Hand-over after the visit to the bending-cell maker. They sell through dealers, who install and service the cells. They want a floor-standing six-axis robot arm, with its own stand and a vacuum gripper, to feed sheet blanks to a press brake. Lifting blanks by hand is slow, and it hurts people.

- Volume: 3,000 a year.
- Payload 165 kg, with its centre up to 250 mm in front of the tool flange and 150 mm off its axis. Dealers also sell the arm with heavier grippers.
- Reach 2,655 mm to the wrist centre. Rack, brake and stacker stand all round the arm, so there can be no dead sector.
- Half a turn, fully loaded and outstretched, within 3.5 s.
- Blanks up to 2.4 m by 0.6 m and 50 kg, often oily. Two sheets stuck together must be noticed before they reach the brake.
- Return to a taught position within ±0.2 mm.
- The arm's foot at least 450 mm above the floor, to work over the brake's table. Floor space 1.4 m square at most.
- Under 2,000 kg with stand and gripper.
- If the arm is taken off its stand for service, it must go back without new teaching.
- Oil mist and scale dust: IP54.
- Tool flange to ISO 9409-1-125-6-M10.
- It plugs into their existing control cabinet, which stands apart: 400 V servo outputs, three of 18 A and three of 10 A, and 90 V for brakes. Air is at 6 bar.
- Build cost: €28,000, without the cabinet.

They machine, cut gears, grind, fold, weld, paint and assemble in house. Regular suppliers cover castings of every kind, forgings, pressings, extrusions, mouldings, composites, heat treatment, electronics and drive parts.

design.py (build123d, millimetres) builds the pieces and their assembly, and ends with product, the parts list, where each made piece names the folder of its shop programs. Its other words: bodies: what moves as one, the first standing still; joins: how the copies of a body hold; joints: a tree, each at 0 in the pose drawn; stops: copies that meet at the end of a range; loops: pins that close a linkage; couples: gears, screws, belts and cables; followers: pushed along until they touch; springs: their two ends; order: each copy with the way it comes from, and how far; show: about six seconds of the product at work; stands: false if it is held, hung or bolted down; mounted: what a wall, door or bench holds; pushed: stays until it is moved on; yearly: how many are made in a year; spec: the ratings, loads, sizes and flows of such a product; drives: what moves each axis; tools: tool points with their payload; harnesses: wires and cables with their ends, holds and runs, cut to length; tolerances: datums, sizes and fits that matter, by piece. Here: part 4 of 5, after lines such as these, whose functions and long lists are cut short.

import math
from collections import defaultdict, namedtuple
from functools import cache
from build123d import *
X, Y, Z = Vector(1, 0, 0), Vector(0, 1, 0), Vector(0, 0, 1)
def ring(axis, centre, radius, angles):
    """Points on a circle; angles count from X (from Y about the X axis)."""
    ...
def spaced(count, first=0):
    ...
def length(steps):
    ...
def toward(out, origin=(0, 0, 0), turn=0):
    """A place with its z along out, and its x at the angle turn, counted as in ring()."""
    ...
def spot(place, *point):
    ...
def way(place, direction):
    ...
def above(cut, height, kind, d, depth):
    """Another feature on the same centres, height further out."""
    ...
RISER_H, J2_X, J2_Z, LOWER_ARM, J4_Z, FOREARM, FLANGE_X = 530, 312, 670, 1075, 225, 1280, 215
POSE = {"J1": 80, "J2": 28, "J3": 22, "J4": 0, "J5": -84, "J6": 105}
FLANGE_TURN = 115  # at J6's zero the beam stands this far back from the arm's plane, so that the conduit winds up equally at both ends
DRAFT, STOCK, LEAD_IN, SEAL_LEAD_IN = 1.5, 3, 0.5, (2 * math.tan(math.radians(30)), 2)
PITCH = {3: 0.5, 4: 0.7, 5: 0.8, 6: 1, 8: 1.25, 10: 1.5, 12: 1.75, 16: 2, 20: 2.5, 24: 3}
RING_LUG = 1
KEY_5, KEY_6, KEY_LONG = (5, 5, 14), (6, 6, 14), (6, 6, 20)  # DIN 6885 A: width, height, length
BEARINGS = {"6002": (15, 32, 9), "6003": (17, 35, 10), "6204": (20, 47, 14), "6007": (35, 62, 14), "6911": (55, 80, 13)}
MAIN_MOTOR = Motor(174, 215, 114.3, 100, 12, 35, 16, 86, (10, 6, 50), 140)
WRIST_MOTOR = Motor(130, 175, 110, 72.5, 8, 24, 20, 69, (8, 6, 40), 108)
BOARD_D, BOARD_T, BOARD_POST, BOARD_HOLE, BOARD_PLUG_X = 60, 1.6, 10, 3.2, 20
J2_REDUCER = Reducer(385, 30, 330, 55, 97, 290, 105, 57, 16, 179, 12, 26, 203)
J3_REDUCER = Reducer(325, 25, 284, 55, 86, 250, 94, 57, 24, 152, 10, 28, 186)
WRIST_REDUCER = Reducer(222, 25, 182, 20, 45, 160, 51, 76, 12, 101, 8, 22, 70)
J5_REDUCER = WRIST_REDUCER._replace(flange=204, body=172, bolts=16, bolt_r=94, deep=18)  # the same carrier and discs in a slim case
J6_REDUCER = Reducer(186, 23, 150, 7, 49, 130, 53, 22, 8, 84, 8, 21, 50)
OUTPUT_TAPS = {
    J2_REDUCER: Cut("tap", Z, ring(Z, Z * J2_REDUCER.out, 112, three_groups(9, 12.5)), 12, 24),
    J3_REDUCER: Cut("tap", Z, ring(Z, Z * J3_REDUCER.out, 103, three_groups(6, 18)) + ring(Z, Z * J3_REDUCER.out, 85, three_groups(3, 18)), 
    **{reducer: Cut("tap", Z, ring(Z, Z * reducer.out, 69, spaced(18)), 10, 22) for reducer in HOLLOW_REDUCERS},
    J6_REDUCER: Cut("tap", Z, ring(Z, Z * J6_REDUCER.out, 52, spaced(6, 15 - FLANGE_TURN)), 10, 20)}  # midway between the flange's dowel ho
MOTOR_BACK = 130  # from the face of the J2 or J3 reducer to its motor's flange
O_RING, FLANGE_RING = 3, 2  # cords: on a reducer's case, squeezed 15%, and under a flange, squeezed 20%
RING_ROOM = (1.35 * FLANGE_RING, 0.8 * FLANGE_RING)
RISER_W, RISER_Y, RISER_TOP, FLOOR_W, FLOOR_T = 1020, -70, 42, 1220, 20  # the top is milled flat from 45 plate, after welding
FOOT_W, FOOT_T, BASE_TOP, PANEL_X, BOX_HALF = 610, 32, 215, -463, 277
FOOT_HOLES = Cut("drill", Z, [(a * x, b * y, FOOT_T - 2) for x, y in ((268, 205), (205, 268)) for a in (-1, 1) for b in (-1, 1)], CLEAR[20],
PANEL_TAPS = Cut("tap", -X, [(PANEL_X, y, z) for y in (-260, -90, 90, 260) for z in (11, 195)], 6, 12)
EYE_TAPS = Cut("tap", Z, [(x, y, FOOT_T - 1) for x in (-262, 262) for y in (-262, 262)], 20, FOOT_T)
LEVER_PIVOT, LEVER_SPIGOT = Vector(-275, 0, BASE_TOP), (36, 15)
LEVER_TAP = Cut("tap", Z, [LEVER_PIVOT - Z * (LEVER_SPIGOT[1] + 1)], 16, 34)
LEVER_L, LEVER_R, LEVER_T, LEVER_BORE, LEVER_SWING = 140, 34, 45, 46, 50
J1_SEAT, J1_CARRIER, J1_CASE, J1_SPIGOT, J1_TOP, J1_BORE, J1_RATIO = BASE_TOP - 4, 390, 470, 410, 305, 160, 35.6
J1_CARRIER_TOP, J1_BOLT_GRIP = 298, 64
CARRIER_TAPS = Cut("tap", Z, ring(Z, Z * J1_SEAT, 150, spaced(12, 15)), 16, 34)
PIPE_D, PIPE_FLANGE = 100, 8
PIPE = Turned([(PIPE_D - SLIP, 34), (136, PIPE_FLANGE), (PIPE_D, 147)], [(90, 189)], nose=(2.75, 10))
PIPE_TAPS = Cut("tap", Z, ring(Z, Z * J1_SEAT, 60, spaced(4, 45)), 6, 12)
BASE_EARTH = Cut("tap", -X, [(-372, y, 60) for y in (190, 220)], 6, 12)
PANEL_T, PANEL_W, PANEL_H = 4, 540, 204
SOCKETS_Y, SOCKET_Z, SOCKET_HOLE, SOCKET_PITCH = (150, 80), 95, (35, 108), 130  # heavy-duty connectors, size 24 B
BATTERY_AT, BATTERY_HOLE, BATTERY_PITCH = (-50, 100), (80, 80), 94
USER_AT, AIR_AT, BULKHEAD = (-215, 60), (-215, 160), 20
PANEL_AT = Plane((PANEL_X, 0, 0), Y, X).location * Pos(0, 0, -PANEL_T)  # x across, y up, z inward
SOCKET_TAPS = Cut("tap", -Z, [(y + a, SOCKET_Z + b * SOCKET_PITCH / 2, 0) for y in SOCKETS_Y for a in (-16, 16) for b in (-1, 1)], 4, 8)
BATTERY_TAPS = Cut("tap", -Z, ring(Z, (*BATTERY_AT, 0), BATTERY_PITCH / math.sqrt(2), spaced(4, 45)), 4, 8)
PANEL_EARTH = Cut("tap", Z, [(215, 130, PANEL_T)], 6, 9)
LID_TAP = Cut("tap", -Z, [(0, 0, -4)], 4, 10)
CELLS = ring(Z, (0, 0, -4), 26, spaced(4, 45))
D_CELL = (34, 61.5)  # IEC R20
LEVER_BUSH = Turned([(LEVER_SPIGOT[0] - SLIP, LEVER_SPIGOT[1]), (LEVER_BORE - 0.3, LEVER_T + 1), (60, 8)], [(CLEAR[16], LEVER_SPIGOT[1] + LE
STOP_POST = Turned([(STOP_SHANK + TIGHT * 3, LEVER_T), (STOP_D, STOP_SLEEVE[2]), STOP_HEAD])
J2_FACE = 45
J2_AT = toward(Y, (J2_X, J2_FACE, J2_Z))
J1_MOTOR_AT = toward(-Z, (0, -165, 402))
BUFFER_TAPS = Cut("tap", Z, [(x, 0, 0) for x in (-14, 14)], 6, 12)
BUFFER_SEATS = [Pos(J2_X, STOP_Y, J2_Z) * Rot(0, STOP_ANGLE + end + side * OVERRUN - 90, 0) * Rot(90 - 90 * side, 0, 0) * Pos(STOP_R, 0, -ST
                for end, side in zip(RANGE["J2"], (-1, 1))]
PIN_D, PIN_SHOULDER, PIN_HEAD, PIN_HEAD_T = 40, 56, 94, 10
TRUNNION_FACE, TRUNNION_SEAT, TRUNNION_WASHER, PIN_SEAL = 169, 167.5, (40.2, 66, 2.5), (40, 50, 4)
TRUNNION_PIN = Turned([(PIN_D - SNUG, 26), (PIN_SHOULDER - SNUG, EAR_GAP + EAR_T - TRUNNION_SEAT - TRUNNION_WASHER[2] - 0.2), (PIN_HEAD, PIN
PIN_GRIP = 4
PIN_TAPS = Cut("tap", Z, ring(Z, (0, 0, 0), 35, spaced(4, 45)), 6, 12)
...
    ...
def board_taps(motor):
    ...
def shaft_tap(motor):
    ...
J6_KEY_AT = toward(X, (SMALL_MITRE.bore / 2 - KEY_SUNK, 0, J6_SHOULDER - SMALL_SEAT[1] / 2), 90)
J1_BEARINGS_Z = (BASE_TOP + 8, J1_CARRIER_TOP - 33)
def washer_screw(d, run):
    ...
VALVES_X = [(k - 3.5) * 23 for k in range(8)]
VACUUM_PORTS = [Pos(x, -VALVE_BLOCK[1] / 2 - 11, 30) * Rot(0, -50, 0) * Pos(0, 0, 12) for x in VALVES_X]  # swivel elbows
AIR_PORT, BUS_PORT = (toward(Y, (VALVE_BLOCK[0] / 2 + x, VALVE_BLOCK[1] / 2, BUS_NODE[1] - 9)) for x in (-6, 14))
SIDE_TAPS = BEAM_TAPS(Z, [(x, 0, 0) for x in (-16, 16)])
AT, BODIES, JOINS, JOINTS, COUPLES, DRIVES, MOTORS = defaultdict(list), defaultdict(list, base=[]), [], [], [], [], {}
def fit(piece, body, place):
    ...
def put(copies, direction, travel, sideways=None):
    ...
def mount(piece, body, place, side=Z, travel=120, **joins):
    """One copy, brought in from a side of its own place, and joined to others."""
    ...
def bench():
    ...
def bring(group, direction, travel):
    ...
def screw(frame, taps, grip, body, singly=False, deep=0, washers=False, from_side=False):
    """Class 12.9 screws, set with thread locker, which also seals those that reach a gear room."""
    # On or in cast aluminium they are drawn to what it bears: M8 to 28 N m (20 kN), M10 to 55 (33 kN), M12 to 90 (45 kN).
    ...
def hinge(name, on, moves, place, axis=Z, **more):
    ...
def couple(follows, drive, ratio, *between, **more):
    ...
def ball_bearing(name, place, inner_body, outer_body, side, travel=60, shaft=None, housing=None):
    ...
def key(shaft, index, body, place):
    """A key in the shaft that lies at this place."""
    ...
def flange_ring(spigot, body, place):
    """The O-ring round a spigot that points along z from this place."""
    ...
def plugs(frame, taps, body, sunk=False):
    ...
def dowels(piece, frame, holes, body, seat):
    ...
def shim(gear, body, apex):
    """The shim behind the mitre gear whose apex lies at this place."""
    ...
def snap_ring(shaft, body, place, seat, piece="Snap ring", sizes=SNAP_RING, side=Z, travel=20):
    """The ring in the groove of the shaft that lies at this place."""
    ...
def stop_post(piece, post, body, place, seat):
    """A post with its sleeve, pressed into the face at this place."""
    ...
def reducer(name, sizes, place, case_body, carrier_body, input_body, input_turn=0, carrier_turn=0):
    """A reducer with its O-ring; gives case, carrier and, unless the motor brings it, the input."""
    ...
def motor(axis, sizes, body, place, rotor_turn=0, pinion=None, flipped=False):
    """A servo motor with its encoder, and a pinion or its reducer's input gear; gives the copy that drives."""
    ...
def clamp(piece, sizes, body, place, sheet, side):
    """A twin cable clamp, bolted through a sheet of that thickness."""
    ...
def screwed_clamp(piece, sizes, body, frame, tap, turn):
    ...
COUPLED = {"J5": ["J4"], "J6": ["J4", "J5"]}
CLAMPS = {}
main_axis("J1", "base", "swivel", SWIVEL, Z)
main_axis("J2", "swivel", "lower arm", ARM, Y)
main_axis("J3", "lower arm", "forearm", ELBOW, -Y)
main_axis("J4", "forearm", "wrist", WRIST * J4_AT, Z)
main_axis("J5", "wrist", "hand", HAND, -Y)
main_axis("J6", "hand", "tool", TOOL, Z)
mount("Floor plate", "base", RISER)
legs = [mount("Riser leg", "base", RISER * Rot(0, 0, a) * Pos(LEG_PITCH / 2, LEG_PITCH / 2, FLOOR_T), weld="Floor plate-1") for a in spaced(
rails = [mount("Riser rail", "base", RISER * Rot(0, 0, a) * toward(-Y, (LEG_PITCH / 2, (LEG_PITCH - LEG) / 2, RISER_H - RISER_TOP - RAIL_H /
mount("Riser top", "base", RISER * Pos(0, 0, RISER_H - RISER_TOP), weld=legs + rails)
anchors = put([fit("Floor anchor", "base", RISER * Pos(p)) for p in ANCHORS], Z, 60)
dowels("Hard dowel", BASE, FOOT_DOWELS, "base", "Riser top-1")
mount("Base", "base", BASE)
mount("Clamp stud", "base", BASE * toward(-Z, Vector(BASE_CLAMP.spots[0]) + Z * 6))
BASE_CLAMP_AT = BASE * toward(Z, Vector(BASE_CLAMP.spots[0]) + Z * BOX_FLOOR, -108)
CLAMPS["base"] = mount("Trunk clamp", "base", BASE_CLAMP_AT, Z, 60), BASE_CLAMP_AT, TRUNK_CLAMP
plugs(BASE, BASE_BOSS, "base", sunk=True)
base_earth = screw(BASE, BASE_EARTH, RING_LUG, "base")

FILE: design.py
screw(BASE, above(FOOT_HOLES, 2 - FOOT_T, "tap", 20, RISER_TOP), FOOT_T - 2, "base", washers=True)
put([fit("Eye bolt", "base", BASE * toward(Z, p, 60)) for p in EYE_TAPS.spots], Z, 40)
LEVER_AT = BASE * Pos(LEVER_PIVOT)
mount("Stop lever", "stop lever", LEVER_AT)
stop_post("Stop post", STOP_POST, "stop lever", LEVER_AT * Pos(-LEVER_L, 0, LEVER_T), "Stop lever-1")
mount("Lever bush", "base", LEVER_AT * Pos(0, 0, -LEVER_SPIGOT[1]))

screw(BASE, LEVER_TAP, LEVER_BUSH.inner[0][1] + 1, "base", deep=LEVER_BUSH.inner[1][1])
hinge("J1 stop", "base", "stop lever", LEVER_AT, range=[-LEVER_SWING, LEVER_SWING])
PIPE_AT = BASE * Pos(0, 0, J1_SEAT - PIPE.outer[0][1])
bench()
mount("Cable pipe", "base", PIPE_AT)
mount("Pipe bushing", "base", PIPE_AT * toward(-Z), press="Cable pipe-1")
bring("cable pipe", Z, 120)
screw(BASE, PIPE_TAPS, PIPE_FLANGE, "base")
J1_INPUT = SWIVEL * Pos(0, 0, CENTRE_GEAR_Z)
put([fit("J1 reducer carrier", "base", BASE), fit("J1 reducer case", "swivel", SWIVEL), fit("J1 reducer input", "centre gear", J1_INPUT), *[fit("J1 reducer bearing", "swivel", SWIVEL * Pos(0, 0, z)) for z in J1_BEARINGS_Z]], Z, 200)
screw(BASE, CARRIER_TAPS, J1_BOLT_GRIP, "base")
mount(f"O-ring {J1_SPIGOT - 5}x{O_RING}", "swivel", SWIVEL * Pos(0, 0, J1_TOP + 3.5))
mount("Centre gear", "centre gear", J1_INPUT)
screw(J1_INPUT, CENTRE_TAPS, CENTRE_GRIP, "centre gear")
hinge("J1 input", "swivel", "centre gear", J1_INPUT)
couple("J1 input", "J1", J1_RATIO, "J1 reducer input-1", "J1 reducer carrier-1", unit=True)
bench()
mount("Swivel body", "swivel", SWIVEL)
mount("Pipe seal", "swivel", SWIVEL * Pos(0, 0, GEAR_ROOM_TOP), -Z, press="Swivel body-1")
dowels("Hard dowel", SWIVEL, DOG_DOWELS, "swivel", "Swivel body-1")
mount("Stop dog", "swivel", SWIVEL, -Z)
screw(SWIVEL, DOG_TAPS, DOG_GRIP, "swivel")
bring("swivel body", Z, 200)
screw(SWIVEL, CASE_TAPS, CASE_GRIP, "swivel")
plugs(SWIVEL, J1_GREASE, "swivel")
mount("Pipe bushing", "base", PIPE_AT * Pos(0, 0, length(PIPE.outer)), Z, 150, press="Cable pipe-1")
couple("J1 motor", "J1 input", CENTRE_GEAR.teeth / J1_PINION.teeth, motor("J1", MAIN_MOTOR, "swivel", SWIVEL * J1_MOTOR_AT, 180 / J1_PINION.teeth, "J1 pinion", True), "Centre gear-1")
for seat in BUFFER_SEATS:
    mount("J2 buffer", "swivel", SWIVEL * seat, Z, 30)
    screw(SWIVEL * seat, BUFFER_TAPS, PIN_GRIP, "swivel")
CLAMPS["swivel"] = screwed_clamp("Trunk clamp", TRUNK_CLAMP, "swivel", SWIVEL, TRUNK_TAP, TRUNK_TURN)
put([fit("Pipe cover", "swivel", SWIVEL * PIPE_COVER_AT)], Z, 120, way(SWIVEL, Y) * 500)
screw(SWIVEL * PIPE_COVER_AT, PIPE_COVER_TAPS, PIPE_COVER_WALL, "swivel")
CLAMPS["floor"] = screwed_clamp("Branch clamp", BRANCH_CLAMP, "swivel", SWIVEL, BRANCH_TAP, -30)
bench()
mount("Branch bracket", "swivel", SWIVEL * BRANCH_BRACKET_AT)
CLAMPS["bracket"] = clamp("Branch clamp", BRANCH_CLAMP, "swivel", SWIVEL * BRANCH_BRACKET_AT * leg_places(BRANCH_BRACKET)[1] * Pos(*BRANCH_BRACKET.holes[0][1:3], BRANCH_BRACKET.thick), BRANCH_BRACKET.thick, Z)
bring("branch bracket", Z, 160)
screw(SWIVEL, BRACKET_TAPS, BRANCH_BRACKET.thick, "swivel")


def main_joint(axis, sizes, place, body, sockets_turn):
    """The J2 or J3 reducer on its drum, and its motor behind it."""
    turn = POSE[axis] + OUTPUT_TURN.orientation.Z
    bench()
    _, carrier = reducer(axis, sizes, place, body, "lower arm", None, carrier_turn=turn)
    bring(f"{axis} reducer", way(place, Z), 200)
    screw(place, case_taps(sizes), sizes.thick, body)
    plugs(place, DRUM_VENT, body)
    gear = motor(axis, MAIN_MOTOR, body, place * toward(Z, -Z * MOTOR_BACK, sockets_turn))
    couple(f"{axis} motor", axis, sizes.ratio, gear, carrier, unit=True)


# J2 and the lower arm
main_joint("J2", J2_REDUCER, SWIVEL * J2_AT, "swivel", 90)
bench()
mount("Lower arm", "lower arm", ARM)
for (x, z, side), first in zip(CORE_HOLES, (2, 8, 7)):
    a, b = (Vector(x, *corner[:2]) for corner in ARM_FRONT[first:first + 2])
    mount("Hole cover", "lower arm", ARM * toward((b - a).normalized().cross(X), a + (b - a) * ((z - a.Z) / (b.Z - a.Z))), glue="Lower arm-1")
stop_post("J3 stop", J3_STOP, "lower arm", ARM * J3_STOP_SEAT, "Lower arm-1")
arm_earth, = screw(ARM, ARM_EARTH, RING_LUG, "lower arm")
bring("lower arm", way(ARM, Y), 100)
screw(ARM * ARM_HUBS[J2_REDUCER] * OUTPUT_TURN, OUTPUT_TAPS[J2_REDUCER], HUB_FLOORS[J2_REDUCER] - J2_FACE - J2_REDUCER.out, "lower arm")

# Balancer, built in a press
EYE_AT = BALANCER * toward(-Y, (ROD_LINE.length, EYE_T / 2, 0))
bench()
mount("Balancer cover", "balancer", BALANCER, X)
mount("Guide bush", "balancer", BALANCER * GUIDE_AT, -Z, 150)
screw(BALANCER, GUIDE_TAPS, GUIDE_FLANGE, "balancer")
for piece, z in (("Guide liner", GUIDE.inner[0][1] - LINER[2]), ("Rod wiper", GUIDE.inner[0][1] - LINER[2] - WIPER[2])):
    mount(piece, "balancer", BALANCER * GUIDE_AT * Pos(0, 0, z), -Z, 130, press="Guide bush-1")
mount("Balancer rod", "balancer rod", BALANCER * toward(-X, X * (ROD_LINE.length - EYE_SHANK + length(ROD.outer[:2]))), -Z, 620)
mount("Rod eye", "balancer rod", EYE_AT, X, 60)
mount("Needle bearing NK40", "balancer rod", EYE_AT * Pos(0, 0, 5), press="Rod eye-1")
for out in (Z, -Z):
    mount("Pin seal", "balancer rod", EYE_AT * toward(out, Z * EYE_T / 2 + out * (EYE_T / 2 - LEAD_IN - PIN_SEAL[2])), press="Rod eye-1")
springs = {mount(f"{name.title()} spring", "balancer", BALANCER * toward(X, X * (DISC_X + inset)), -Z, 520): inset
           for name in ("inner", "outer") for inset in [SPRINGS[name].steps * SPRING_STEP]}
mount("Spring disc", "balancer rod", BALANCER * toward(-X, X * (DISC_X + DISC.inner[0][1])))
mount("Rod nut", "balancer rod", BALANCER * toward(-X, X * (DISC_X - DISC_T)))
mount("Balancer shell", "balancer", BALANCER, -X, 560)
screw(BALANCER, COVER_TAPS, COVER_T, "balancer")
for out in (Y, -Y):
    mount("Trunnion bearing", "balancer", BALANCER * toward(out, out * TRUNNION_FLOOR), press="Balancer shell-1")
    mount("Pin seal", "balancer", BALANCER * toward(out, out * (TRUNNION_SEAT - LEAD_IN - PIN_SEAL[2])), press="Balancer shell-1")
    mount("Trunnion washer", "balancer", BALANCER * toward(out, out * TRUNNION_SEAT))
bring("balancer", way(BALANCER, -X), 750)
for piece, pin, face, body in [*[("Trunnion pin", TRUNNION_PIN, SWIVEL * face, "swivel") for face in EAR_FACES], ("Rod pin", ROD_PIN, ARM * LUG_FACE, "lower arm")]:
    mount(piece, body, face * Pos(0, 0, PIN_HEAD_T - length(pin.outer)))
    screw(face, PIN_TAPS, PIN_GRIP, body)
    mount("Grease nipple", body, face * Pos(0, 0, PIN_HEAD_T), Z, 20)
mount("Balancer cap", "balancer", BALANCER * toward(-X, X * SHELL_REAR))  # once the jacking bolts are out
screw(BALANCER, END_CAP_TAPS, END_CAP_T, "balancer")
hinge("balancer swing", "swivel", "balancer", BALANCER, Y)
JOINTS.append({"name": "balancer stroke", "type": "slide", "on": "balancer", "moves": "balancer rod", "at": spot(BALANCER, SHELL_FRONT, 0, 0), "axis": way(BALANCER, X), "range": [-30, 180]})

# Elbow housing and J3
bench()
mount("Elbow housing", "forearm", ELBOW)
plugs(ELBOW, GEARBOX_GREASE, "forearm")
main_joint("J3", J3_REDUCER, ELBOW * J3_AT, "forearm", 90)
bring("elbow", way(ELBOW, -Y), 150)
screw(ARM * ARM_HUBS[J3_REDUCER] * OUTPUT_TURN, OUTPUT_TAPS[J3_REDUCER], HUB_FLOORS[J3_REDUCER] - J3_FACE - J3_REDUCER.out, "lower arm")
plugs(ARM, GREASE_TAPS, "lower arm")  # the grease goes on through the openings in the reducers' carriers


def on_line(x, turn=0):
    return J4_LINE * toward(X, X * x, 90 + turn)


# Forearm with its three shafts, one inside the other
# The teeth of the three wheels stand in line, so that the pinions slide in
J4_TUBE_AT, J5_TUBE_AT, J6_SHAFT_AT = on_line(GEAR_PLANES["J4"]), on_line(GEAR_PLANES["J5"]), on_line(MOTOR_X + GEARBOX_WALL - 10)
bench()
mount("Forearm", "forearm", J4_LINE)
flange_ring(ROOT_SPIGOT, "forearm", J4_LINE * toward(-X, X * ROOT_X))
bench()
_, j4_carrier, j4_input = reducer("J4", WRIST_REDUCER, WRIST * J4_AT, "forearm", "wrist", "J4 shaft", 90)
bring("J4 reducer", way(J4_LINE, X), 100)
screw(WRIST * J4_AT, case_taps(WRIST_REDUCER), WRIST_REDUCER.thick, "forearm")
bench()
mount("J4 drive tube", "J4 shaft", J4_TUBE_AT)
mount("Needle bearing HK3512", "J4 shaft", J4_TUBE_AT * Pos(0, 0, 1), -Z, press="J4 drive tube-1")
ball_bearing("6911", on_line(ROOT_X - 8), "J4 shaft", "forearm", -Z, 100, "J4 drive tube-1", "Forearm-1")
snap_ring(J4_TUBE, "J4 shaft", J4_TUBE_AT, "J4 drive tube-1", "Circlip", CIRCLIP, -Z, 80)
key(J4_TUBE, 0, "J4 shaft", J4_TUBE_AT)
bring("J4 drive", way(J4_LINE, -X), 800)
put([fit("Small end washer", "forearm", J4_LINE * toward(-X, p)) for p in KEEPER_TAPS.spots], way(J4_LINE, -X), 80)
screw(J4_LINE, KEEPER_TAPS, END_WASHERS[WRIST_MOTOR][1], "forearm")
mount("J4 wheel", "J4 shaft", J4_TUBE_AT, -Z, press="J4 drive tube-1")
bench()
mount("J5 drive tube", "J5 shaft", J5_TUBE_AT)
mount("Needle bearing HK2016", "J5 shaft", J5_TUBE_AT * Pos(0, 0, J5_TUBE.inner[0][1]), press="J5 drive tube-1")
mount("J6 drive shaft", "J6 shaft", J6_SHAFT_AT, -Z, 920)
mount("J5 coupling", "J5 shaft", on_line(J5_SLEEVE_X))
bring("inner shafts", way(J4_LINE, X), 950)
key(J5_TUBE, 0, "J5 shaft", J5_TUBE_AT)
mount("J5 wheel", "J5 shaft", J5_TUBE_AT, -Z, press="J5 drive tube-1")
mount("Thrust washer", "J6 shaft with J5", on_line(GEAR_PLANES["J5"] - THRUST_WASHER[2] - 0.2), -Z)
key(J6_SHAFT, 0, "J6 shaft", J6_SHAFT_AT)
mount("J6 wheel", "J6 shaft", on_line(GEAR_PLANES["J6"] - J6_WHEEL.start), -Z, press="J6 drive shaft-1")
ball_bearing("6003", J6_SHAFT_AT, "J6 shaft", "forearm", -Z, 40, "J6 drive shaft-1", "Elbow housing-1")
bring("forearm", way(J4_LINE, X), 160)
screw(ELBOW, ROOT_TAPS, ROOT_T, "forearm", singly=True, washers=True)
hinge("J6 shaft with J5", "wrist", "J6 shaft with J5", on_line(GEAR_PLANES["J5"]))
for axis, pinion, facing, on in (("J4", "End pinion", 270, "forearm"), ("J5", "Mid pinion", 180, "wrist"), ("J6", "End pinion", 180, "J6 shaft with J5")):
    driver = motor(axis, WRIST_MOTOR, "forearm", ELBOW * toward(X, WRIST_MOTORS[axis], facing), 180 / END_PINION.teeth, pinion, axis == "J4")
    hinge(f"{axis} shaft", on, f"{axis} shaft", on_line(GEAR_PLANES[axis] if axis == "J4" else FOREARM - 60))
    for follows, drive in [(f"{axis} motor", f"{axis} shaft"), *zip([f"{axis} motor with {other}" for other in COUPLED.get(axis, ())], ("J4", "J6 shaft with J5"))]:
        couple(follows, drive, -J4_WHEEL.teeth / END_PINION.teeth, driver, f"{axis} wheel-1")
couple("J4 shaft", "J4", WRIST_REDUCER.ratio, j4_input, j4_carrier, unit=True)

# Wrist: first the cartridge with the two bevel pinions
J6_TURN = min(spaced(J6_SPLINE.teeth), key=lambda turn: abs(math.remainder(turn + POSE["J5"], 360 / SMALL_MITRE.teeth)))  # the spline's tooth that puts the bevels in mesh
CARTRIDGE_AT = on_line(FOREARM + WRIST_REAR)
J5_PINION_AT, J6_PINION_AT = on_line(FOREARM - SMALL_MITRE.back - THRUST_BEARING[2] - length(J5_PINION_SHAFT.outer)), on_line(FOREARM - SMALL_TIP - length(J6_PINION_SHAFT.outer), J6_TURN)
bench()
mount("Wrist body", "wrist", WRIST)
for taps in (*J4_GREASE, BEVEL_GREASE):
    plugs(WRIST, taps, "wrist", sunk=True)
mount(f"O-ring {J5_RING}x{FLANGE_RING}", "wrist", WRIST * toward(-Y, Y * (DISC_Y + RING_ROOM[1] / 2)), Z, 40)
bench()
mount("J5 pinion shaft", "J5 shaft", J5_PINION_AT)
for z, side in ((1, -Z), (length(J5_PINION_SHAFT.inner[:2]), Z)):
    mount("Needle bearing HK2016", "J5 shaft", J5_PINION_AT * Pos(0, 0, z), side, press="J5 pinion shaft-1")
ball_bearing("6007", CARTRIDGE_AT * Pos(0, 0, length(CARTRIDGE.inner[:2])), "J5 shaft", "wrist", Z, 60, "J5 pinion shaft-1", "Bearing cartridge-1")
mount("Bearing cartridge", "wrist", CARTRIDGE_AT, -Z, 200, press="Wrist body-1")
ball_bearing("6007", CARTRIDGE_AT * Pos(0, 0, CARTRIDGE.inner[0][1] - BEARINGS["6007"][2]), "J5 shaft", "wrist", -Z, 100, "J5 pinion shaft-1", "Bearing cartridge-1")
shim(LARGE_MITRE, "J5 shaft", WRIST * toward(-X))
key(J5_PINION_SHAFT, 0, "J5 shaft", J5_PINION_AT)
j5_pinion = mount("Large mitre gear", "J5 shaft", WRIST * toward(-X, turn=90), -Z, press="J5 pinion shaft-1")
snap_ring(J5_PINION_SHAFT, "J5 shaft", J5_PINION_AT, "J5 pinion shaft-1")
mount("J6 pinion shaft", "J6 shaft", J6_PINION_AT, Z, 240)
mount("Pinion washer", "J6 shaft", J5_PINION_AT * Pos(0, 0, -1 - PINION_WASHER[2] / 2), -Z, 50)
mount("Thrust bearing", "J6 shaft", J5_PINION_AT * Pos(0, 0, length(J5_PINION_SHAFT.outer)), Z, 40)
shim(SMALL_MITRE, "J6 shaft", WRIST * toward(-X))
key(J6_PINION_SHAFT, 0, "J6 shaft", J6_PINION_AT)
mount("J6 coupling", "J6 shaft", on_line(J6_SLEEVE_X, J6_TURN), -Z, press="J6 pinion shaft-1")
j6_pinion = mount("Small mitre gear", "J6 shaft", WRIST * toward(-X, turn=90 + J6_TURN), -Z, press="J6 pinion shaft-1")
bring("cartridge", way(WRIST, -X), 250)
bench()
mount("J5 arm", "hand", HAND)
plugs(HAND, WRIST_GREASE, "hand")
J5_INPUT_TURN = 180 / LARGE_MITRE.teeth
J5_INPUT = WRIST * J5_AT * toward(Z, -Z * 30, J5_INPUT_TURN)
bench()
j5_case, _, j5_input = reducer("J5", J5_REDUCER, HAND * J5_AT, "hand", "wrist", "J5 input", POSE["J5"] + J5_INPUT_TURN, POSE["J5"])
bring("J5 reducer", way(WRIST, Y), 60)
screw(HAND * J5_AT, case_taps(J5_REDUCER), J5_REDUCER.thick, "hand")
bench()
mount("J5 input shaft", "J5 input", J5_INPUT, press=j5_input)
shim(LARGE_MITRE, "J5 input", WRIST * toward(-Y))
key(J5_INPUT_SHAFT, 0, "J5 input", J5_INPUT)
j5_wheel = mount("Large mitre gear", "J5 input", WRIST * toward(-Y, turn=-J5_INPUT_TURN), -Z, press="J5 input shaft-1")
snap_ring(J5_INPUT_SHAFT, "J5 input", J5_INPUT, "J5 input shaft-1")
bring("J5 input", way(WRIST, Y), 120)
bring("J5 drive", way(WRIST, -Y), 80)
screw(WRIST * J5_AT, J5_TAPS, J5_GRIP, "wrist", washers=True)
ball_bearing("6911", WRIST * toward(Y, Y * PIVOT_BEARING_Y), "hand", "wrist", Z, 40, "Pivot sleeve-1", "Wrist body-1")
mount("Pivot seal", "wrist", WRIST * toward(Y, Y * (BARREL_Y - PIVOT_SEAL[2])), Z, 40, press="Wrist body-1")
hinge("J5 input", "wrist", "J5 input", J5_INPUT, -Z)
couple("J5 input", "J5", 1 - J5_REDUCER.ratio, j5_input, j5_case, unit=True)
couple("J5 shaft", "J5 input", 1, j5_pinion, j5_wheel)

# J6 housing: a bevel pair, three spur gears, a second bevel pair, the reducer
bench()
mount("J6 housing", "hand", HAND)
plugs(HAND, J6_INLET, "hand", sunk=True)
dowels("Hard dowel", HAND, J5_ARM_DOWELS, "hand", "J6 housing-1")
dowels("Cover dowel", HAND, GEAR_COVER_DOWELS, "hand", "J6 housing-1")
bench()
_, j6_carrier, j6_in = reducer("J6", J6_REDUCER, HAND * J6_AT, "hand", "tool", "J6 input", 0, POSE["J6"])
shim(SMALL_MITRE, "J6 input", HAND * toward(X, GEAR_SHAFTS[2]))
mount("Key {}x{}x{}".format(*KEY_5), "J6 input", HAND * J6_AT * J6_KEY_AT, Z, 8, press=j6_in)
j6_mitre = mount("Small mitre gear", "J6 input", HAND * toward(X, GEAR_SHAFTS[2]), -Z, press=j6_in)
bring("J6 reducer", way(HAND, X), 60)
screw(HAND * J6_AT, case_taps(J6_REDUCER), J6_REDUCER.thick, "hand")
plugs(HAND * J6_AT, J6_OUTLET, "hand", sunk=True)
hinge("J6 input", "hand", "J6 input", HAND * J6_AT)
couple("J6 input", "J6", J6_REDUCER.ratio, j6_in, j6_carrier, unit=True)
mitres, spurs = {}, {}
for body, centre in (("J6 front shaft", GEAR_SHAFTS[2]), ("J6 cross shaft", GEAR_SHAFTS[0]), ("J6 idler", GEAR_SHAFTS[1])):
    idler, half = body == "J6 idler", 180 / SMALL_MITRE.teeth
    at = lambda y: HAND * toward(Y, centre + Y * y, 180 - half + 180 / WRIST_GEAR.teeth if idler else half)
    bench()
    if idler:
        shaft = mount("Idler shaft", body, at(CHEEK_FLOOR - 9))
        ball_bearing("6002", at(CHEEK_FLOOR - 9), body, "hand", -Z, 30, shaft, "J6 housing-1")
        key(IDLER_SHAFT, 0, body, at(CHEEK_FLOOR - 9))
    else:
        shaft = mount("Bevel shaft", body, at(SMALL_TIP))
        shim(SMALL_MITRE, body, at(0))
        key(BEVEL_SHAFT, 0, body, at(SMALL_TIP))
        mitres[body] = mount("Small mitre gear", body, at(0), -Z, press=shaft)
        seat = mount("Bevel sleeve" if centre.X else "Pivot sleeve", "hand", HAND * toward(-Y, centre + Y * (CHEEK_FLOOR + (0 if centre.X else PIVOT_COLLAR))), -Z, press="J6 housing-1")
        ball_bearing("6204", at(BEVEL_BEARING_Y), body, "hand", Z, 70, shaft, seat)
        mount("Gear spacer", body, at(GEAR_Y - length(GEAR_SPACER.outer)))
        key(BEVEL_SHAFT, 1, body, at(SMALL_TIP))
    spurs[body] = mount("Wrist gear", body, at(GEAR_Y), press=shaft)
    ball_bearing("6002", at(CHEEK_TOP), body, "hand", Z, 30, shaft, "Gear cover-1")
    bring(body, way(HAND, Y), 120)
    hinge(body, "hand", body, at(CHEEK_FLOOR))
couple("J6 front shaft", "J6 input", -1, mitres["J6 front shaft"], j6_mitre)
for body, before in (("J6 idler", "J6 front shaft"), ("J6 cross shaft", "J6 idler")):
    couple(body, before, -1, spurs[body], spurs[before])
couple("J6 shaft", "J6 cross shaft", 1, j6_pinion, mitres["J6 cross shaft"])
couple("J6 shaft with J5", "J5", -1, j6_pinion, mitres["J6 cross shaft"])
bench()
mount("Gear cover", "hand", HAND, Y)
put([fit("Cover shim", "hand", HAND * toward(-Y, p + Y * (CHEEK_TOP + BEARINGS["6002"][2] + SHIM))) for p in GEAR_SHAFTS], way(HAND, -Y), 20)
bring("gear cover", way(HAND, Y), 60)
screw(HAND, GEAR_COVER_TAPS, COVER_GRIP, "hand")
screw(HAND, COVER_PLUGS, 0, "hand")
mount("Tool flange", "tool", TOOL * Rot(0, 0, FLANGE_TURN) * Pos(0, 0, -length(TOOL_FLANGE.outer)))
screw(TOOL * Rot(0, 0, FLANGE_TURN) * Pos(0, 0, J6_FACE - FLANGE_X), OUTPUT_TAPS[J6_REDUCER], FLANGE_GRIP, "tool")
bring("J6 housing", way(HAND, Y), 260)
screw(HAND, J5_ARM_TAPS, J5_ARM_GRIP, "hand", washers=True)
bring("wrist", way(WRIST, X), 120)
screw(WRIST * J4_AT, OUTPUT_TAPS[WRIST_REDUCER], WRIST_BOLT_X - WRIST_REAR, "wrist", singly=True, washers=True, from_side=True)

# What holds the harness
mount("Harness hood", "swivel", SWIVEL * HOOD_AT, -Z)
screw(SWIVEL, HOOD_TAPS, HOOD.thick, "swivel")

for seat in STRAP_SEATS:
    mount("Harness strap", "lower arm", ARM * seat * STRAP_AT, Z, 60)
    screw(ARM * seat, STRAP_TAPS, STRAP.thick, "lower arm")
mount("Elbow tray", "forearm", ELBOW * TRAY_AT, X + Z, 20)
screw(ELBOW, TRAY_TAPS, TRAY.thick, "forearm")
CLAMPS["motors"] = screwed_clamp("Motor clamp", MOTOR_CLAMP, "forearm", ELBOW, MOTOR_CLAMP_TAP, 55)

# Fork pockets
for k, seat in enumerate(POCKET_SEATS):
    bench()
    mount("Fork pocket", "swivel", SWIVEL * seat * Pos(0, 0, POCKET_PLATE), weld=mount("Pocket plate", "swivel", SWIVEL * seat))
    bring(f"fork pocket {k + 1}", way(SWIVEL * seat, Z), 60)
    screw(SWIVEL * seat, POCKET_TAPS, POCKET_PLATE, "swivel")

# Valve block
mount("Valve bracket", "forearm", ELBOW * VALVE_BRACKET_AT)
screw(J4_LINE, VALVE_TAPS, VALVE_BRACKET.thick, "forearm")
put([fit("Valve block", "forearm", ELBOW * VALVE_BLOCK_AT), *[fit("Ejector valve", "forearm", ELBOW * VALVE_BLOCK_AT * Pos(x, 0, 0)) for x in VALVES_X]], way(ELBOW, Y), 100)
screw(ELBOW * VALVE_BLOCK_AT, VALVE_BLOCK_TAPS, VALVE_BRACKET.thick, "forearm")

# With the harness laid: the base clamp's nut, and the guards
mount("Nut M6", "base", BASE_CLAMP_AT * Pos(0, 0, TRUNK_CLAMP[2]), Z, 15)
mount("Arm plate", "lower arm", ARM * Pos(0, PLATE_TAPS.spots[0][1] + ARM_PLATE_T, 0) * SIDE_VIEW, -Z)
screw(ARM, PLATE_TAPS, ARM_PLATE_T, "lower arm")
mount("Elbow hood", "forearm", ELBOW * ELBOW_HOOD_AT, Z, 20)
screw(ELBOW, ELBOW_HOOD_TAPS, ELBOW_HOOD.thick, "forearm")

# Connector panel with the encoders' batteries
PANEL = BASE * PANEL_AT
BATTERY = PANEL * Pos(*BATTERY_AT)
bench()
mount("Connector panel", "base", PANEL)
put([fit("Panel socket", "base", PANEL * Pos(y, SOCKET_Z)) for y in SOCKETS_Y], way(PANEL, -Z), 40)
screw(PANEL, SOCKET_TAPS, 4, "base")
mount("Battery box", "base", BATTERY, -Z)
screw(PANEL, BATTERY_TAPS, 4, "base")
panel_earth, = screw(PANEL, PANEL_EARTH, RING_LUG, "base")
for piece, at in (("User socket", USER_AT), ("Air inlet", AIR_AT)):
    mount(piece, "base", PANEL * Pos(*at), -Z)
    mount("Lock nut", "base", PANEL * Pos(*at, PANEL_T))
bring("connector panel", way(PANEL, -Z), 100)
screw(BASE, PANEL_TAPS, PANEL_T, "base")
put([fit("D cell", "base", BATTERY * Pos(p)) for p in CELLS], way(PANEL, -Z), 80)
mount("Battery lid", "base", BATTERY, -Z)
screw(BATTERY, LID_TAP, 8, "base")
put([fit("Hood plug", "base", PANEL * Pos(y, SOCKET_Z)) for y in SOCKETS_Y], way(PANEL, -Z), 40)

# Dress pack
bench()
mount("Dress deck", "forearm", ELBOW * DECK_AT)
mount("Deck brace", "forearm", ELBOW * BRACE_AT, -Z)
for k, at in enumerate(HOLDERS_AT):
    mount("Conduit holder", "forearm", ELBOW * at)
    screw(ELBOW * at, HOLDER_TAPS, DECK.thick + (0 if k else BRACE.thick), "forearm")
bring("dress pack", way(ELBOW, Z), 100)
screw(ELBOW, DECK_TAPS, DECK.thick, "forearm")
screw(J4_LINE, BRACE_TAP, BRACE.thick, "forearm")

# Vacuum beam
mount("Flange dowel", "tool", TOOL * Pos(TOOL_DOWEL.spots[0] - Z * TOOL_DOWEL.depth), press="Tool flange-1")
mount("Tool adapter", "tool", TOOL * Pos(0, 0, -ADAPTER.outer[0][1]))
screw(TOOL, TOOL_TAPS._replace(depth=18), ADAPTER_FLANGE, "tool")
dowels("Saddle dowel", TOOL, SADDLE_DOWELS, "tool", "Tool adapter-1")
mount("Beam saddle", "tool", TOOL * Pos(0, 0, ADAPTER_H))
screw(TOOL, SADDLE_TAPS, SADDLE_GRIP, "tool")
BEAM_AT = TOOL * toward(Y, Z * (BEAM_TOP + BEAM / 2))
HOLDERS = [TOOL * Pos(0, y, BEAM_TOP + BEAM) * Rot(0, 0, 0 if y > 0 else 180) for y in CUPS_Y]
UNITS = [(piece, TOOL * toward(X, (BEAM / 2, y, BEAM_TOP + z))) for piece, y, z in (("Sheet detector", DETECTOR_Y, 20), ("Sensor distributor", DISTRIBUTOR_Y, 20), *[("Sheet sensor", y, 60) for y in SENSORS_Y])]
SLOT_SCREWS = [*[(TOOL, taps) for taps in (*CHEEK_TAPS, PLATE_SLOT_TAPS)], *[(at, FOOT_TAPS) for at in HOLDERS], *[(at, SIDE_TAPS) for _, at in UNITS]]
bench()
mount("Beam", "tool", BEAM_AT)
TIES = {k: fit("Tie mount", "tool", TOOL * toward(X, (BEAM / 2, y, BEAM_TOP + 20))) for k, y in TIES_Y.items()}
JOINS.extend([copy, "Beam-1", "clamp"] for copy in TIES.values())
put([*TIES.values(), *[fit("Slot nut", "tool", Plane(spot(frame, *p), way(TOOL, Y).cross(way(frame, taps.out)), way(frame, taps.out)).location) for frame, taps in SLOT_SCREWS for p in taps.spots]], way(TOOL, Y), BEAM_L)
for taps in BEAM_CUTS:
    mount("Beam end plate", "tool", BEAM_AT * toward(taps.out, taps.out * BEAM_L / 2))
    screw(BEAM_AT, taps, END_PLATE_T, "tool")
CUP_PORTS = []
for at, y in zip(HOLDERS, CUPS_Y):
    mount("Cup holder", "tool", at)
    screw(at, FOOT_TAPS, HOLDER_FOOT[1], "tool")
    piece, mouth = ("Elbow fitting", ELBOW_MOUTH) if abs(y) == CUPS_Y[-1] else ("Tube fitting", Pos(0, 0, FITTING_L))
    port = at * toward(Y, TUBE_PORT.spots[0], 0 if y > 0 else 180)
    CUP_PORTS.append((mount(piece, "tool", port, Z, 20), port * mouth))
    put([fit(piece, "tool", at * Pos(0, 0, HOLDER_H)) for piece in (("Probe cup", "Sheet probe") if y == CUPS_Y[PROBE_CUP] else ("Suction cup",))], way(at, Z), 120)
JOINS.append(["Sheet probe-1", "Probe cup-1", "press"])
for piece, at in UNITS:
    mount(piece, "tool", at)
    screw(at, SIDE_TAPS, 8, "tool")
bench()
mount("Holder plate", "tool", TOOL * HOLDER_PLATE_AT)
mount("Conduit holder", "tool", TOOL * TOOL_HOLDER_AT)
screw(TOOL * TOOL_HOLDER_AT, HOLDER_TAPS, HOLDER_PLATE.thick, "tool")
bring("tool holder", way(TOOL, -Z), 60)
screw(TOOL, PLATE_SLOT_TAPS, HOLDER_PLATE.thick, "tool")
bring("beam", way(TOOL, Z), 80)
for taps in CHEEK_TAPS:
    screw(TOOL, taps, (SADDLE_W - BEAM) / 2, "tool")


# ================ Wiring
# The controller stands in a cabinet of its own. Its stop button drops the servo contactors and the brake supply, and all six brakes close.
#   motors      six amplifier outputs, 400 V: 18 A each for J1 to J3 (6 mm2), 10 A for J4 to J6 (2.5 mm2)    power socket, Arm harness
#               at 1.67 and 1.2 N m an amp these give the 30 and 12 N m; J2's peak takes 59 A for under a second
#   brakes      brake outputs, 90 V DC, 0.4 A each (0.5 mm2)                                                 power socket, Arm harness
#   earth       a core to each motor's case; leads from the socket's earth contacts to panel, base and arm    power socket, Arm harness
#   encoders    5 V, 0.1 A each, and an RS-485 pair to the servo card                                        signal socket, Arm harness
#   backup      6 V from the four D cells, for the encoders' turn counters                                   battery box, Arm harness
#   tool        24 V, 1 A, and a field bus pair; air at 6 bar                                                user socket and air inlet, Arm harness
#   sensors     24 V and three inputs of the valve block; vacuum from its eight ejectors                     Dress pack
def end(copy, by, place, **more):
    return {"on": copy, "by": by, "at": place.position, "out": way(place, Z), **more}


def led(frame, *points):
    return [spot(frame, *p) for p in points]


def hold(frame, at, along, **more):
    return {"at": spot(frame, *at), "along": way(frame, along), **more}


def bores(side, kind):
    """The holds in one of the two bores of every twin clamp."""
    return {f"{name} {kind}": hold(place, (side * sizes[3] / 2, 0, sizes[2] / 2), Y, by=copy) for name, (copy, place, sizes) in CLAMPS.items()}


def lashed(copy, place, sheet, tie, side, along):
    """The wrapped harness, tied to the upper (1) or lower (-1) side of a sheet."""
    leg, u, v = tie
    return hold(place * leg_places(sheet)[leg], (u, v, (sheet.thick + side * (sheet.thick + WRAP_D + 1)) / 2), along, tie=copy)


def motor_ends(kind, main, wrist, **more):
    ends = {f"{axis} {kind}": end(copy, main if sizes is MAIN_MOTOR else wrist, place * sockets(sizes)[kind], keyed="cut to length and labelled", **(more if sizes is MAIN_MOTOR else {}))
            for axis, (copy, _, sizes, place) in MOTORS.items()}
    ends[f"J3 {kind}"]["exit"] = way(ELBOW, X)
    return ends


def sleeved(*via):
    return {"via": list(via), "cover": "grey sleeve"}


def branch(*via):
    return {"via": list(via), "cover": "sleeve"}


def wrapped(*via):
    return {"via": list(via), "cover": f"grey sleeve {WRAP_BORE}"}


def through_j1(side, kind, run):
    """Power and signal cores rise through J1 side by side."""
    # They lie loose and greased, without a sleeve or a common jacket: 185 degrees on the 355 along the axis are 520 a metre.
    # A 6 mm2 core bears 720, a screened data pair with thin ETFE insulation 570, and the fine cores 2000; the polyurethane hose is sheared by 4.5%, a sixth of what kinks it.
    return [f"base {kind}", run, *led(BASE, (-150, 22 + side * 20, 28), (-45, side * 18, 30), (-5, side * 17, 70)), *led(BASE * Rot(0, 0, POSE["J1"] / 2), (0, side * 17, 230)),
            *led(SWIVEL, (-side * 12, side * 12, 350), (20 - side * 18, 30 + side * 8, 415), (50 - side * 21, 95, 440)), f"swivel {kind}"]


def panel_end(k, by, **more):
    return end("Connector panel-1", by, PANEL * Pos(SOCKETS_Y[k], SOCKET_Z, 10), drawn=f"Panel socket-{k + 1}", **more)


MOTOR_CORES = {"U": "brown", "V": "black", "W": "grey", "PE": "green-yellow", "brake +": "white", "brake -": "blue"}
POWER_PINS = len(MOTOR_CORES) * len(MOTORS)  # the socket's two earth contacts follow these


def motor_wires(k, axis):
    """Three phases, earth and the brake pair, as fine-stranded single cores."""
    phase = (6, 18) if MOTORS[axis][2] is MAIN_MOTOR else (2.5, 10)
    return [[name if name == "PE" else f"{axis} {name}", f"power.{k * len(MOTOR_CORES) + pin}", f"{axis} power.{pin}", f"{size} mm2 flex 600 V {colour}", 0 if name == "PE" else amps]
            for pin, (name, colour) in enumerate(MOTOR_CORES.items(), 1) for size, amps in [(0.5, 0.4) if "brake" in name else phase]]


def earth(copy, frame, taps, k, out):
    """A ring lug under a screw of its own, on bare metal."""
    return {"on": copy, "by": f"ring M{taps.d}", "at": spot(frame, *taps.spots[k]), "out": way(frame, out), "row": way(frame, taps.out)}


ENCODER_CORES = [("+5V", "red", 0.1), ("GND", "black", 0.1), ("SD+", "green", 0.02), ("SD-", "yellow", 0.02), ("+6V", "orange", 0.01)]
BUS_CORES = [("+24V", "brown", 1), ("bus +", "white", 0.02), ("0V", "blue", 1), ("bus -", "black", 0.02)]  # pins 1 to 4 of an A-coded M12 plug, IEC 61076-2-101
BRACKET_TIES = {name: hold(ELBOW * VALVE_BRACKET_AT * leg_places(VALVE_BRACKET)[1], (22, v, -9), Y, tie="Valve bracket-1") for name, v in (("bracket rear", -120), ("bracket front", 120))}
# Each link: its ends, and its cores as net, pin, pin, colour, amps. Supplies run as fine single cores, data as a thin twisted pair with a screen of its own.
LINKS = [*[("signal", f"{axis} encoder", [[f"{axis} {net}" if "SD" in net else net, str(len(ENCODER_CORES) * k + pin), str(pin), *core] for pin, (net, *core) in enumerate(ENCODER_CORES, 1)]) for k, axis in enumerate(MOTORS)],
         ("user", "bus", [[net, str(pin), str(pin), *core] for pin, (net, *core) in enumerate(BUS_CORES, 1)])]
DATA = ("+", "-")  # how the name of a pair's net ends
# From the table to the elbow all cores and the air hose run as one bundle in a grey cover, which stops at both edges of the arm's plate
TRUNK_RUNS = [
    sleeved("table", 235, *led(SWIVEL, (62, 265, 434), (58, 322, 440), (90, 352, 458)), "hood"),
    wrapped("hood", 405, *led(SWIVEL, (200, 346, 526), (246, 314, 635), (288, 281, 745)), "shoulder"),
    wrapped("shoulder", 312, *led(ARM, (-12, 282, 260), (28, 290, 360)), "plate low"),
    {"via": ["plate low", 272, "plate high"], "cover": "grey tape"},
    wrapped("plate high", 252, *led(ARM, (62, 296, 770), (64, 320, 850)), "elbow"),
    wrapped("elbow", 615, *led(ELBOW, (70, 328, -75), (150, 332, 5), (220, 325, 95), (270, 280, 170), (286, 200, 170)), "tray"),
    wrapped("tray", 143, "nose")]
POWER_RUNS = [
    ["power", 100, "panel earth"], ["power", 150, "base earth 2"], ["base earth 1", 145, "base power"], sleeved("shoulder", 270, spot(ARM, 45, 262, 275), "arm earth"),
    sleeved("power", 230, "base power"), through_j1(1, "power", 840), sleeved("swivel power", 74, "table"),
    branch("table", 250, *led(SWIVEL, (88, 255, 418), (130, 252, 390), (155, 187, 383)), "floor power"),
    branch("floor power", 325, *led(SWIVEL, (104, 62, 385), (73, 10, 400), (80, -55, 440)), "bracket power"),
    branch("bracket power", 275, *led(SWIVEL, (160, -215, 465), (210, -195, 495), (212, -168, 540)), "J1 power"),
    branch("bracket power", 315, *led(SWIVEL, (160, -225, 445), (230, -238, 435), (295, -238, 445)), "J2 power"),
    branch("nose", 390, *led(ELBOW, (260, -80, 6), (170, -130, -85), (100, -137, -128)), "J3 power"),
    sleeved("nose", 305, *led(ELBOW, (258, -100, 46), (230, -155, 115), (200, -160, 175)), "motors power"),
    sleeved("motors power", 270, spot(ELBOW, 70, -165, 232), "rear power"),
    branch("rear power", 320, *led(ELBOW, (-150, -110, 205), (-150, 30, 205)), "J4 power"),
    branch("rear power", 140, *led(ELBOW, (-140, -160, 250)), "J5 power"),
    branch("rear power", 140, *led(ELBOW, (-140, -160, 175)), "J6 power")]
SIGNAL_RUNS = [
    sleeved("signal", 210, "base signal"), branch("user", 370, *led(BASE, (-388, -150, 50), (-392, -10, 42)), "base signal"),
    ["air", 460, *led(BASE, (-385, -150, 160), (-385, -20, 150), (-400, 35, 90)), "base signal"],
    ["battery", 120, "splice"], branch("signal", 195, *led(BASE, (-400, 72, 108), (-345, 35, 105)), "splice"), through_j1(-1, "signal", 940), sleeved("swivel signal", 74, "table"),
    branch("table", 245, *led(SWIVEL, (105, 252, 428), (165, 232, 404), (187, 162, 382)), "floor signal"),
    branch("floor signal", 338, *led(SWIVEL, (128, 64, 400), (76, 22, 435), (80, -55, 478)), "bracket signal"),
    branch("bracket signal", 255, *led(SWIVEL, (150, -210, 515), (190, -200, 560), (190, -172, 592)), "J1 encoder"),
    branch("bracket signal", 340, *led(SWIVEL, (150, -240, 485), (220, -275, 470), (290, -280, 470)), "J2 encoder"),
    branch("nose", 385, *led(ELBOW, (260, -90, -10), (175, -165, -90), (95, -179, -122)), "J3 encoder"),
    sleeved("nose", 335, *led(ELBOW, (276, -110, 44), (252, -165, 120), (218, -162, 200)), "motors signal"),
    sleeved("motors signal", 268, spot(ELBOW, 80, -168, 260), "rear signal"),
    branch("rear signal", 285, *led(ELBOW, (-125, -110, 232), (-125, 5, 222)), "J4 encoder"),
    branch("rear signal", 150, *led(ELBOW, (-135, -172, 280)), "J5 encoder"),
    branch("rear signal", 190, *led(ELBOW, (-150, -190, 205)), "J6 encoder"),
    sleeved("nose", 660, *led(ELBOW, (282, -100, 55), (275, -155, 160), (300, -130, 290), (410, -55, 335)), "bracket rear", 242, "bracket front"),
    sleeved("bracket front", 445, *led(ELBOW, (865, 10, 330), (865, 85, 270), (790, 90, 222), (728, 88, 260)), "bus"),
    ["bracket front", 550, *led(ELBOW, (875, 10, 325), (880, 85, 250), (795, 88, 200), (712, 86, 250)), "valves"]]
ARM_HARNESS = {
    "name": "Arm", "after": "Valve block-1",
    "ends": {"power": panel_end(0, f"heavy-duty {POWER_PINS + 2}", amps=40, mm2=6), **motor_ends("power", "M23 6", "M17 6", amps=30, mm2=6),
             "panel earth": earth(panel_earth, PANEL, PANEL_EARTH, 0, -Y), "arm earth": earth(arm_earth, ARM, ARM_EARTH, 0, -Z),
             **{f"base earth {k + 1}": earth(copy, BASE, BASE_EARTH, k, (-Y, Z)[k]) for k, copy in enumerate(base_earth)},
             "signal": panel_end(1, "heavy-duty 32", amps=10), **motor_ends("encoder", "M12 8", "M12 8"),
             "user": end("Connector panel-1", "M23 8", PANEL * Pos(*USER_AT, 16), drawn="User socket-1"), "air": end("Air inlet-1", "fitting", PANEL * Pos(*AIR_AT, 22)),
             "battery": end("Battery box-1", "spade 4.8", BATTERY * Pos(0, 0, D_CELL[1]), row=way(BATTERY, X), pitch=14),
             "splice": {"by": "splice", **hold(BASE, (-335, -25, 100), Y)},
             "bus": end("Valve block-1", "M12 4", ELBOW * VALVE_BLOCK_AT * BUS_PORT), "valves": end("Valve block-1", "fitting", ELBOW * VALVE_BLOCK_AT * AIR_PORT)},

    "holds": {**bores(-1, "power"), **bores(1, "signal"), **BRACKET_TIES,
              "table": hold(SWIVEL, (74, 214, 440), Y),
              "hood": lashed("Harness hood-1", SWIVEL * HOOD_AT, HOOD, HOOD_TIE, 1, Y),
              **{name: lashed(f"Harness strap-{k + 1}", AT["Harness strap"][k], STRAP, STRAP_TIE, -1, Y.rotate(Axis.Z, skew)) for k, (name, skew) in enumerate((("shoulder", -10), ("elbow", 12)))},
              "plate low": hold(ARM, (48, 280, 424), (0.2, -0.1, 1)), "plate high": hold(ARM, (61, 278, 696), Z),
              "tray": lashed("Elbow tray-1", ELBOW * TRAY_AT, TRAY, TRAY_TIE, -1, Y.rotate(Axis.Z, TONGUE_RAKE)),
              "nose": hold(ELBOW, (276, -12, 28), -Y), "rear power": hold(ELBOW, (-100, -172, 212), -X), "rear signal": hold(ELBOW, (-80, -178, 243), -X)},
    "runs": [*TRUNK_RUNS, *POWER_RUNS, *SIGNAL_RUNS],
    "wires": [*[wire for k, axis in enumerate(MOTORS) for wire in motor_wires(k, axis)],
              *[["PE", start, f"{stop}.1", "6 mm2 flex 600 V green-yellow"] for start, stop in
                ((f"power.{POWER_PINS + 1}", "panel earth"), (f"power.{POWER_PINS + 2}", "base earth 2"), ("base earth 1.1", "arm earth"))],
              *[[net, start, stop, f"AWG24 flex {colour}", 0.01] for net, pole, pin, colour in (("+6V", 1, 5, "red"), ("GND", 2, 2, "black"))
                for start, stop in [(f"battery.{pole}", f"splice.{pole}"), *[(f"splice.{pole}", f"signal.{len(ENCODER_CORES) * k + pin}") for k in range(len(MOTORS))]]],
              *[[net, f"{start}.{first}", f"{stop}.{last}", f"0.5 mm2 flex {colour}", amps] for start, stop, cores in LINKS for net, first, last, colour, amps in cores if not net.endswith(DATA)]],
    "cables": [*[{"kind": "grey 2x0.14 screened robot cable", "d": 3.4, "from": start, "to": stop, "cores": [core for core in cores if core[0].endswith(DATA)]} for start, stop, cores in LINKS],
               {"kind": "blue PU hose", "d": 10, "from": "air", "to": "valves"}]}

# From each encoder's board to the socket on its motor
ENCODER_LEADS = [{
    "name": f"{axis} encoder lead", "after": board,
    "ends": {"board": {"board": board, "ref": "J1"}, "motor": end(copy, "lead", place * toward(-Z, (BOARD_D / 2 + 12, 0, -sizes.length)), row=way(place, Y), pitch=2)},
    "runs": [["board", 58, spot(place, BOARD_D / 2 + 1, 0, -sizes.length - 32), "motor"]],
    "wires": [[net, f"board.{pin}", f"motor.{pin}", f"AWG28 {colour}", amps] for pin, (net, colour, amps) in enumerate(ENCODER_CORES, 1)]}
    for axis, (copy, board, sizes, place) in MOTORS.items()]


def cup_run(start, run, k):
    """A tube leaves the beam's side in a loop and enters its cup's fitting from outside."""
    y, out = CUPS_Y[k], math.copysign(1, CUPS_Y[k])
    loop = [(70, -150, -5), (66, -40, 20), (52, 0, 80)] if abs(y) == CUPS_Y[-1] else [(58, 70, 35), (35, 100, 80)]
    return [start, run, *led(TOOL, *[(x, y + out * on, BEAM_TOP + z) for x, on, z in loop]), f"cup {k}"]


def coiled(k, run, stop):
    """A sensor's spare cable lies in a ring at the last tie."""
    y, out = TIES_Y[k], math.copysign(1, TIES_Y[k])
    turn = [p + X * 2 * n for n, p in enumerate(ring(X, (TIE_X + 4, y, TIE_Z + COIL_R), COIL_R, [out * a - 90 for a in spaced(6)[1:]]))]
    return [f"tie {k}", round(math.tau * COIL_R), *led(TOOL, *turn), f"coil {k}", run, stop]


def sensor_cable(start, stop, *signals):
    cores = [("+24V", "brown", 0.3), ("0V", "blue", 0.3), *zip(signals, ("black", "white", "grey"), [0.02] * 3)]
    return {"kind": f"{len(cores)}x0.25 robot cable", "from": start, "to": stop, "cores": [[net, pin, pin, *core] for pin, (net, *core) in zip("13425", cores)]}


def conduit(*via):
    return {"via": list(via), "cover": "conduit 40"}


TIE_X, TIE_Z, COIL_R = BEAM / 2 + TIE_MOUNT[2] + 10, BEAM_TOP + 20, 34
(_, DETECTOR_AT), (_, DISTRIBUTOR_AT), (_, FRONT_SENSOR_AT), (_, REAR_SENSOR_AT) = UNITS
# The conduit is gripped in all four holders. From the deck to the beam it hangs in a free loop to the right of the forearm
# The loop is long enough for the whole range of each wrist axis in turn. It isn't made for a full turn of J4 on top of one of J6: the cell's program must keep from that.
CONDUIT_L = 2300
CONDUIT_LOOP = [(150, 14, 416), (0, -15, 440), (-130, -70, 500), (-195, -150, 575)]
CONDUIT_DROP = [(360, -380, 610), (250, -520, 600), (130, -645, 560), (20, -755, 470), (-40, -830, 330), (10, -815, 165),
                (135, -735, 75), (275, -630, 35), (415, -520, 20), (555, -410, 20), (695, -300, 25), (830, -185, 30)]
DRESS_PACK = {
    "name": "Dress pack",
    "ends": {**{f"ejector {k}": end("Valve block-1", "fitting", ELBOW * VALVE_BLOCK_AT * port) for k, port in enumerate(VACUUM_PORTS)},
             **{f"cup {k}": end(copy, "fitting", mouth) for k, (copy, mouth) in enumerate(CUP_PORTS)},
             "inputs": end("Valve block-1", "M12 5", ELBOW * VALVE_BLOCK_AT * toward(-X, (-VALVE_BLOCK[0] / 2, -20, 35))),
             **{name: end("Sensor distributor-1", by, DISTRIBUTOR_AT * toward(X * side, (side * DISTRIBUTOR[0] / 2, y, 20)), keyed="labelled")
                for name, by, side, y in (("trunk", "M12 5", -1, 8), ("port 1", "M12 4", 1, 26), ("port 2", "M12 4", 1, 44), ("port 3", "M12 4", -1, 40))},
             "detector": end("Sheet detector-1", "lead", DETECTOR_AT * toward(-X, (-DETECTOR[0] / 2, -6, 20))),
             "front sensor": end("Sheet sensor-1", "M12 4", FRONT_SENSOR_AT * toward(-X, (-SENSOR[0] / 2, 0, 11))),
             "rear sensor": end("Sheet sensor-2", "M12 4", REAR_SENSOR_AT * toward(X, (SENSOR[0] / 2, 0, 11)))},
    "holds": {**{f"holder {k}": hold(at, Z * CONDUIT_RISE, X, by=f"Conduit holder-{k}") for k, at in enumerate(AT["Conduit holder"], 1)},
              **{f"tie {k}": hold(TOOL, (TIE_X, TIES_Y[k], TIE_Z), Y, tie=copy) for k, copy in TIES.items()},
              **{f"coil {k}": hold(TOOL, (TIE_X - 5, TIES_Y[k], TIE_Z - 11), Y, tie=TIES[k]) for k in (1, 6)},
              "fork": hold(TOOL, (85, -232, 48), (1, 0.2, 0.3))},
    "runs": [*[[f"ejector {k}", 215 + 25 * k, spot(ELBOW, VALVE_BLOCK_X + x - 70, 52 + 3 * k, 456 + 3 * k), "holder 1"] for k, x in enumerate(VALVES_X)], ["inputs", 145, "holder 1"],
             conduit("holder 1", 775, *led(ELBOW, *CONDUIT_LOOP), "holder 2", 640, "holder 3", CONDUIT_L, *led(ELBOW, *CONDUIT_DROP), "holder 4"),
             ["holder 4", 200, "fork"], ["fork", 195, *led(TOOL, (125, -270, 70), (90, -310, 90)), "trunk"],
             ["fork", 300, *led(TOOL, (125, -235, 100), (70, -260, 160), (15, -235, 166)), "cup 3"],
             {"via": ["fork", 465, *led(TOOL, (125, -180, 95), (95, -60, 135), (75, 70, 105)), "tie 4", 297, "tie 5"], "cover": "ties"},
             ["tie 5", 303, *led(TOOL, *[(TIE_X, DETECTOR_Y + y, TIE_Z + 28) for y in (-45, 45)]), "tie 6"],
             ["fork", 355, *led(TOOL, (135, -255, 110), (90, -320, 170), (62, -390, 120)), "tie 2", 297, "tie 1"],
             *[cup_run(f"tie {tie}", run, k) for k, tie, run in ((0, 1, 385), (1, 1, 215), (2, 2, 215), (4, 4, 215), (5, 5, 200), (6, 6, 215), (7, 6, 385))],
             ["port 1", 290, spot(TOOL, 64, 60, 115), "tie 4"], ["port 2", 295, spot(TOOL, 64, 60, 128), "tie 4"], ["port 3", 210, "tie 2"],
             ["tie 5", 80, "detector"], coiled(6, 130, "front sensor"), coiled(1, 150, "rear sensor")],
    "cables": [*[{"kind": "blue PU hose", "d": 8, "from": f"ejector {k}", "to": f"cup {k}"} for k in range(len(CUPS_Y))],
               sensor_cable("inputs", "trunk", "front sheet", "rear sheet", "double sheet"), sensor_cable("port 1", "front sensor", "front sheet"),
               sensor_cable("port 2", "detector", "double sheet"), sensor_cable("port 3", "rear sensor", "rear sheet")]}
PROBE_LEAD = {
    "name": "Probe lead",
    "ends": {"probe": end("Probe cup-1", "lead", HOLDERS[PROBE_CUP] * toward(-Y, (0, -11, HOLDER_H + 4))),
             "detector": end("Sheet detector-1", "M8 4", DETECTOR_AT * toward(-Z, (20, -55, 0)))},
    "runs": [["probe", 290, *led(TOOL, (-25, 680, 180), (-55, 640, 125), (-55, 610, 60)), "detector"]],
    "cables": [{"kind": "ready-made probe cable", "d": 4, "from": "probe", "to": "detector", "amps": 0.2}]}


def to_controller(name, start, run, points, **cable):
    """A line that hangs from the base to the floor and goes on to the cabinet."""
    *points, (x, y) = points
    return {"name": name, "ends": {"robot": start, "floor": {"by": "open", "at": (x, y, cable["d"] / 2 + 1), "out": X}},
            "runs": [["robot", run, *points, "floor"]], "cables": [{"from": "robot", "to": "floor", **cable}]}


def hood_end(k, by, **more):
    return end(f"Panel socket-{k + 1}", by, PANEL * toward(-Z, (SOCKETS_Y[k], SOCKET_Z - 18, -126)), drawn=f"Hood plug-{k + 1}", **more)


HARNESSES = [
    ARM_HARNESS, *ENCODER_LEADS, DRESS_PACK, PROBE_LEAD,
    to_controller("Power cable", hood_end(0, f"heavy-duty {POWER_PINS + 2}", amps=40), 1205, [(-160, -690, 560), (-205, -715, 430), (-310, -725, 285), (-520, -730, 140), (-780, -730, 35), (-1000, -730)], kind="ready-made robot power cable", d=22),
    to_controller("Signal cable", hood_end(1, "heavy-duty 32", amps=10), 1290, [(-100, -690, 555), (-160, -725, 410), (-275, -750, 255), (-500, -760, 115), (-770, -760, 28), (-1000, -760)], kind="ready-made robot signal cable", d=16),
    to_controller("User cable", end("User socket-1", "M23 8", PANEL * toward(-Z, (*USER_AT, -26))), 1500, [(195, -625, 550), (105, -670, 385), (-77, -690, 204), (-400, -700, 70), (-720, -700, 15), (-1000, -700)], kind="grey ready-made bus cable", d=8),
    to_controller("Air line", end("Air inlet-1", "fitting", PANEL * toward(-Z, (*AIR_AT, -24))), 1840,
                  [(160, -540, 705), (-60, -500, 735), (-290, -478, 722), (-440, -440, 655), (-535, -380, 540), (-545, -285, 343), (-585, -262, 140), (-740, -260, 25), (-1000, -260)], kind="black PU hose", d=10)]


# ================ Pieces
YELLOW, GREY, BLUE, BLACK = "#f2d01e paint", "#686b68 paint", "#1c5cc0 paint", "black paint"
STEEL, GEAR_STEEL, SHAFT_STEEL = "mild steel S235", "case-hardening steel 16MnCr5", "alloy steel 42CrMo4"


def made(material, finish, *names):
    return {name: {"folder": name.lower().replace(" ", "_"), "material": material, "finish": finish} for name in names}


def tapped(*taps):
    return [{"male": False, "d": cut.d, "pitch": PITCH[cut.d], "from": Vector(p), "to": Vector(p) - cut.out * cut.depth} for cut in taps for p in cut.spots]


def bought(name, finish, grams, *taps, material="steel", **more):
    return {"bought": name, "finish": finish, "material": material, "grams": grams, **({"threads": tapped(*taps)} if taps else {}), **more}


def thread(male, d, pitch, start, end):
    return [{"male": male, "d": d, "pitch": pitch, "from": Z * start, "to": Z * end}]


def with_washer(d, run):
    return bought(f"socket head screw M{d}x{run}, class 12.9, with captive hardened washer", "blackened steel", round(washer_screw(d, run).volume * 0.00785),
                  threads=thread(True, d, PITCH[d], 2 * d + 12 - run, -run))


def motor_pieces(kind, name, sizes, grams):
    return {f"{kind} motor": bought(name, BLACK, grams[0], board_taps(sizes), moved(cap_taps(sizes), toward(-Z, -Z * sizes.length)), material="aluminium"),
            f"{kind} motor stator": bought(name, "copper", grams[1], material="electrical steel M270-35A"), f"{kind} motor rotor": bought(name, "steel", grams[2], shaft_tap(sizes)),
            f"{kind} motor brake": bought(name, "zinc steel", grams[3]), f"{kind} motor bearing": bought(name, "steel", grams[4])}


def reducer_pieces(kind, name, grams, case=(), carrier=(), gear=(), paint=BLACK):
    return {f"{kind} reducer case": bought(name, paint, grams[0], *case), f"{kind} reducer carrier": bought(name, "steel", grams[1], *carrier),
            f"{kind} reducer input": bought(name, "steel", grams[2], *gear), f"{kind} reducer bearing": bought(name, "steel", grams[3])}


VALVES = "vacuum valve terminal with 8 ejectors, 24 V 12 W"
PROBED_CUP = "flat suction cup 92 mm with M12 stud and built-in sheet thickness probe"
CONNECTOR = "heavy-duty connector set 24 B: bulkhead housing with locking lever, hood with gland"
# The A356 castings leave the foundry solution treated and aged (T6), as their casting steps order.
PIECES = {
    **made(STEEL, BLUE, "Floor plate", "Riser leg", "Riser rail", "Riser top"),
    **made("cast iron", GREY, "Base"),
    **made("ductile iron", YELLOW, "Swivel body", "Lower arm", "Balancer shell", "Balancer cover", "Stop dog"),
    **made("aluminium A356", YELLOW, "Elbow housing", "Forearm", "Wrist body", "J6 housing", "J5 arm", "Gear cover"),
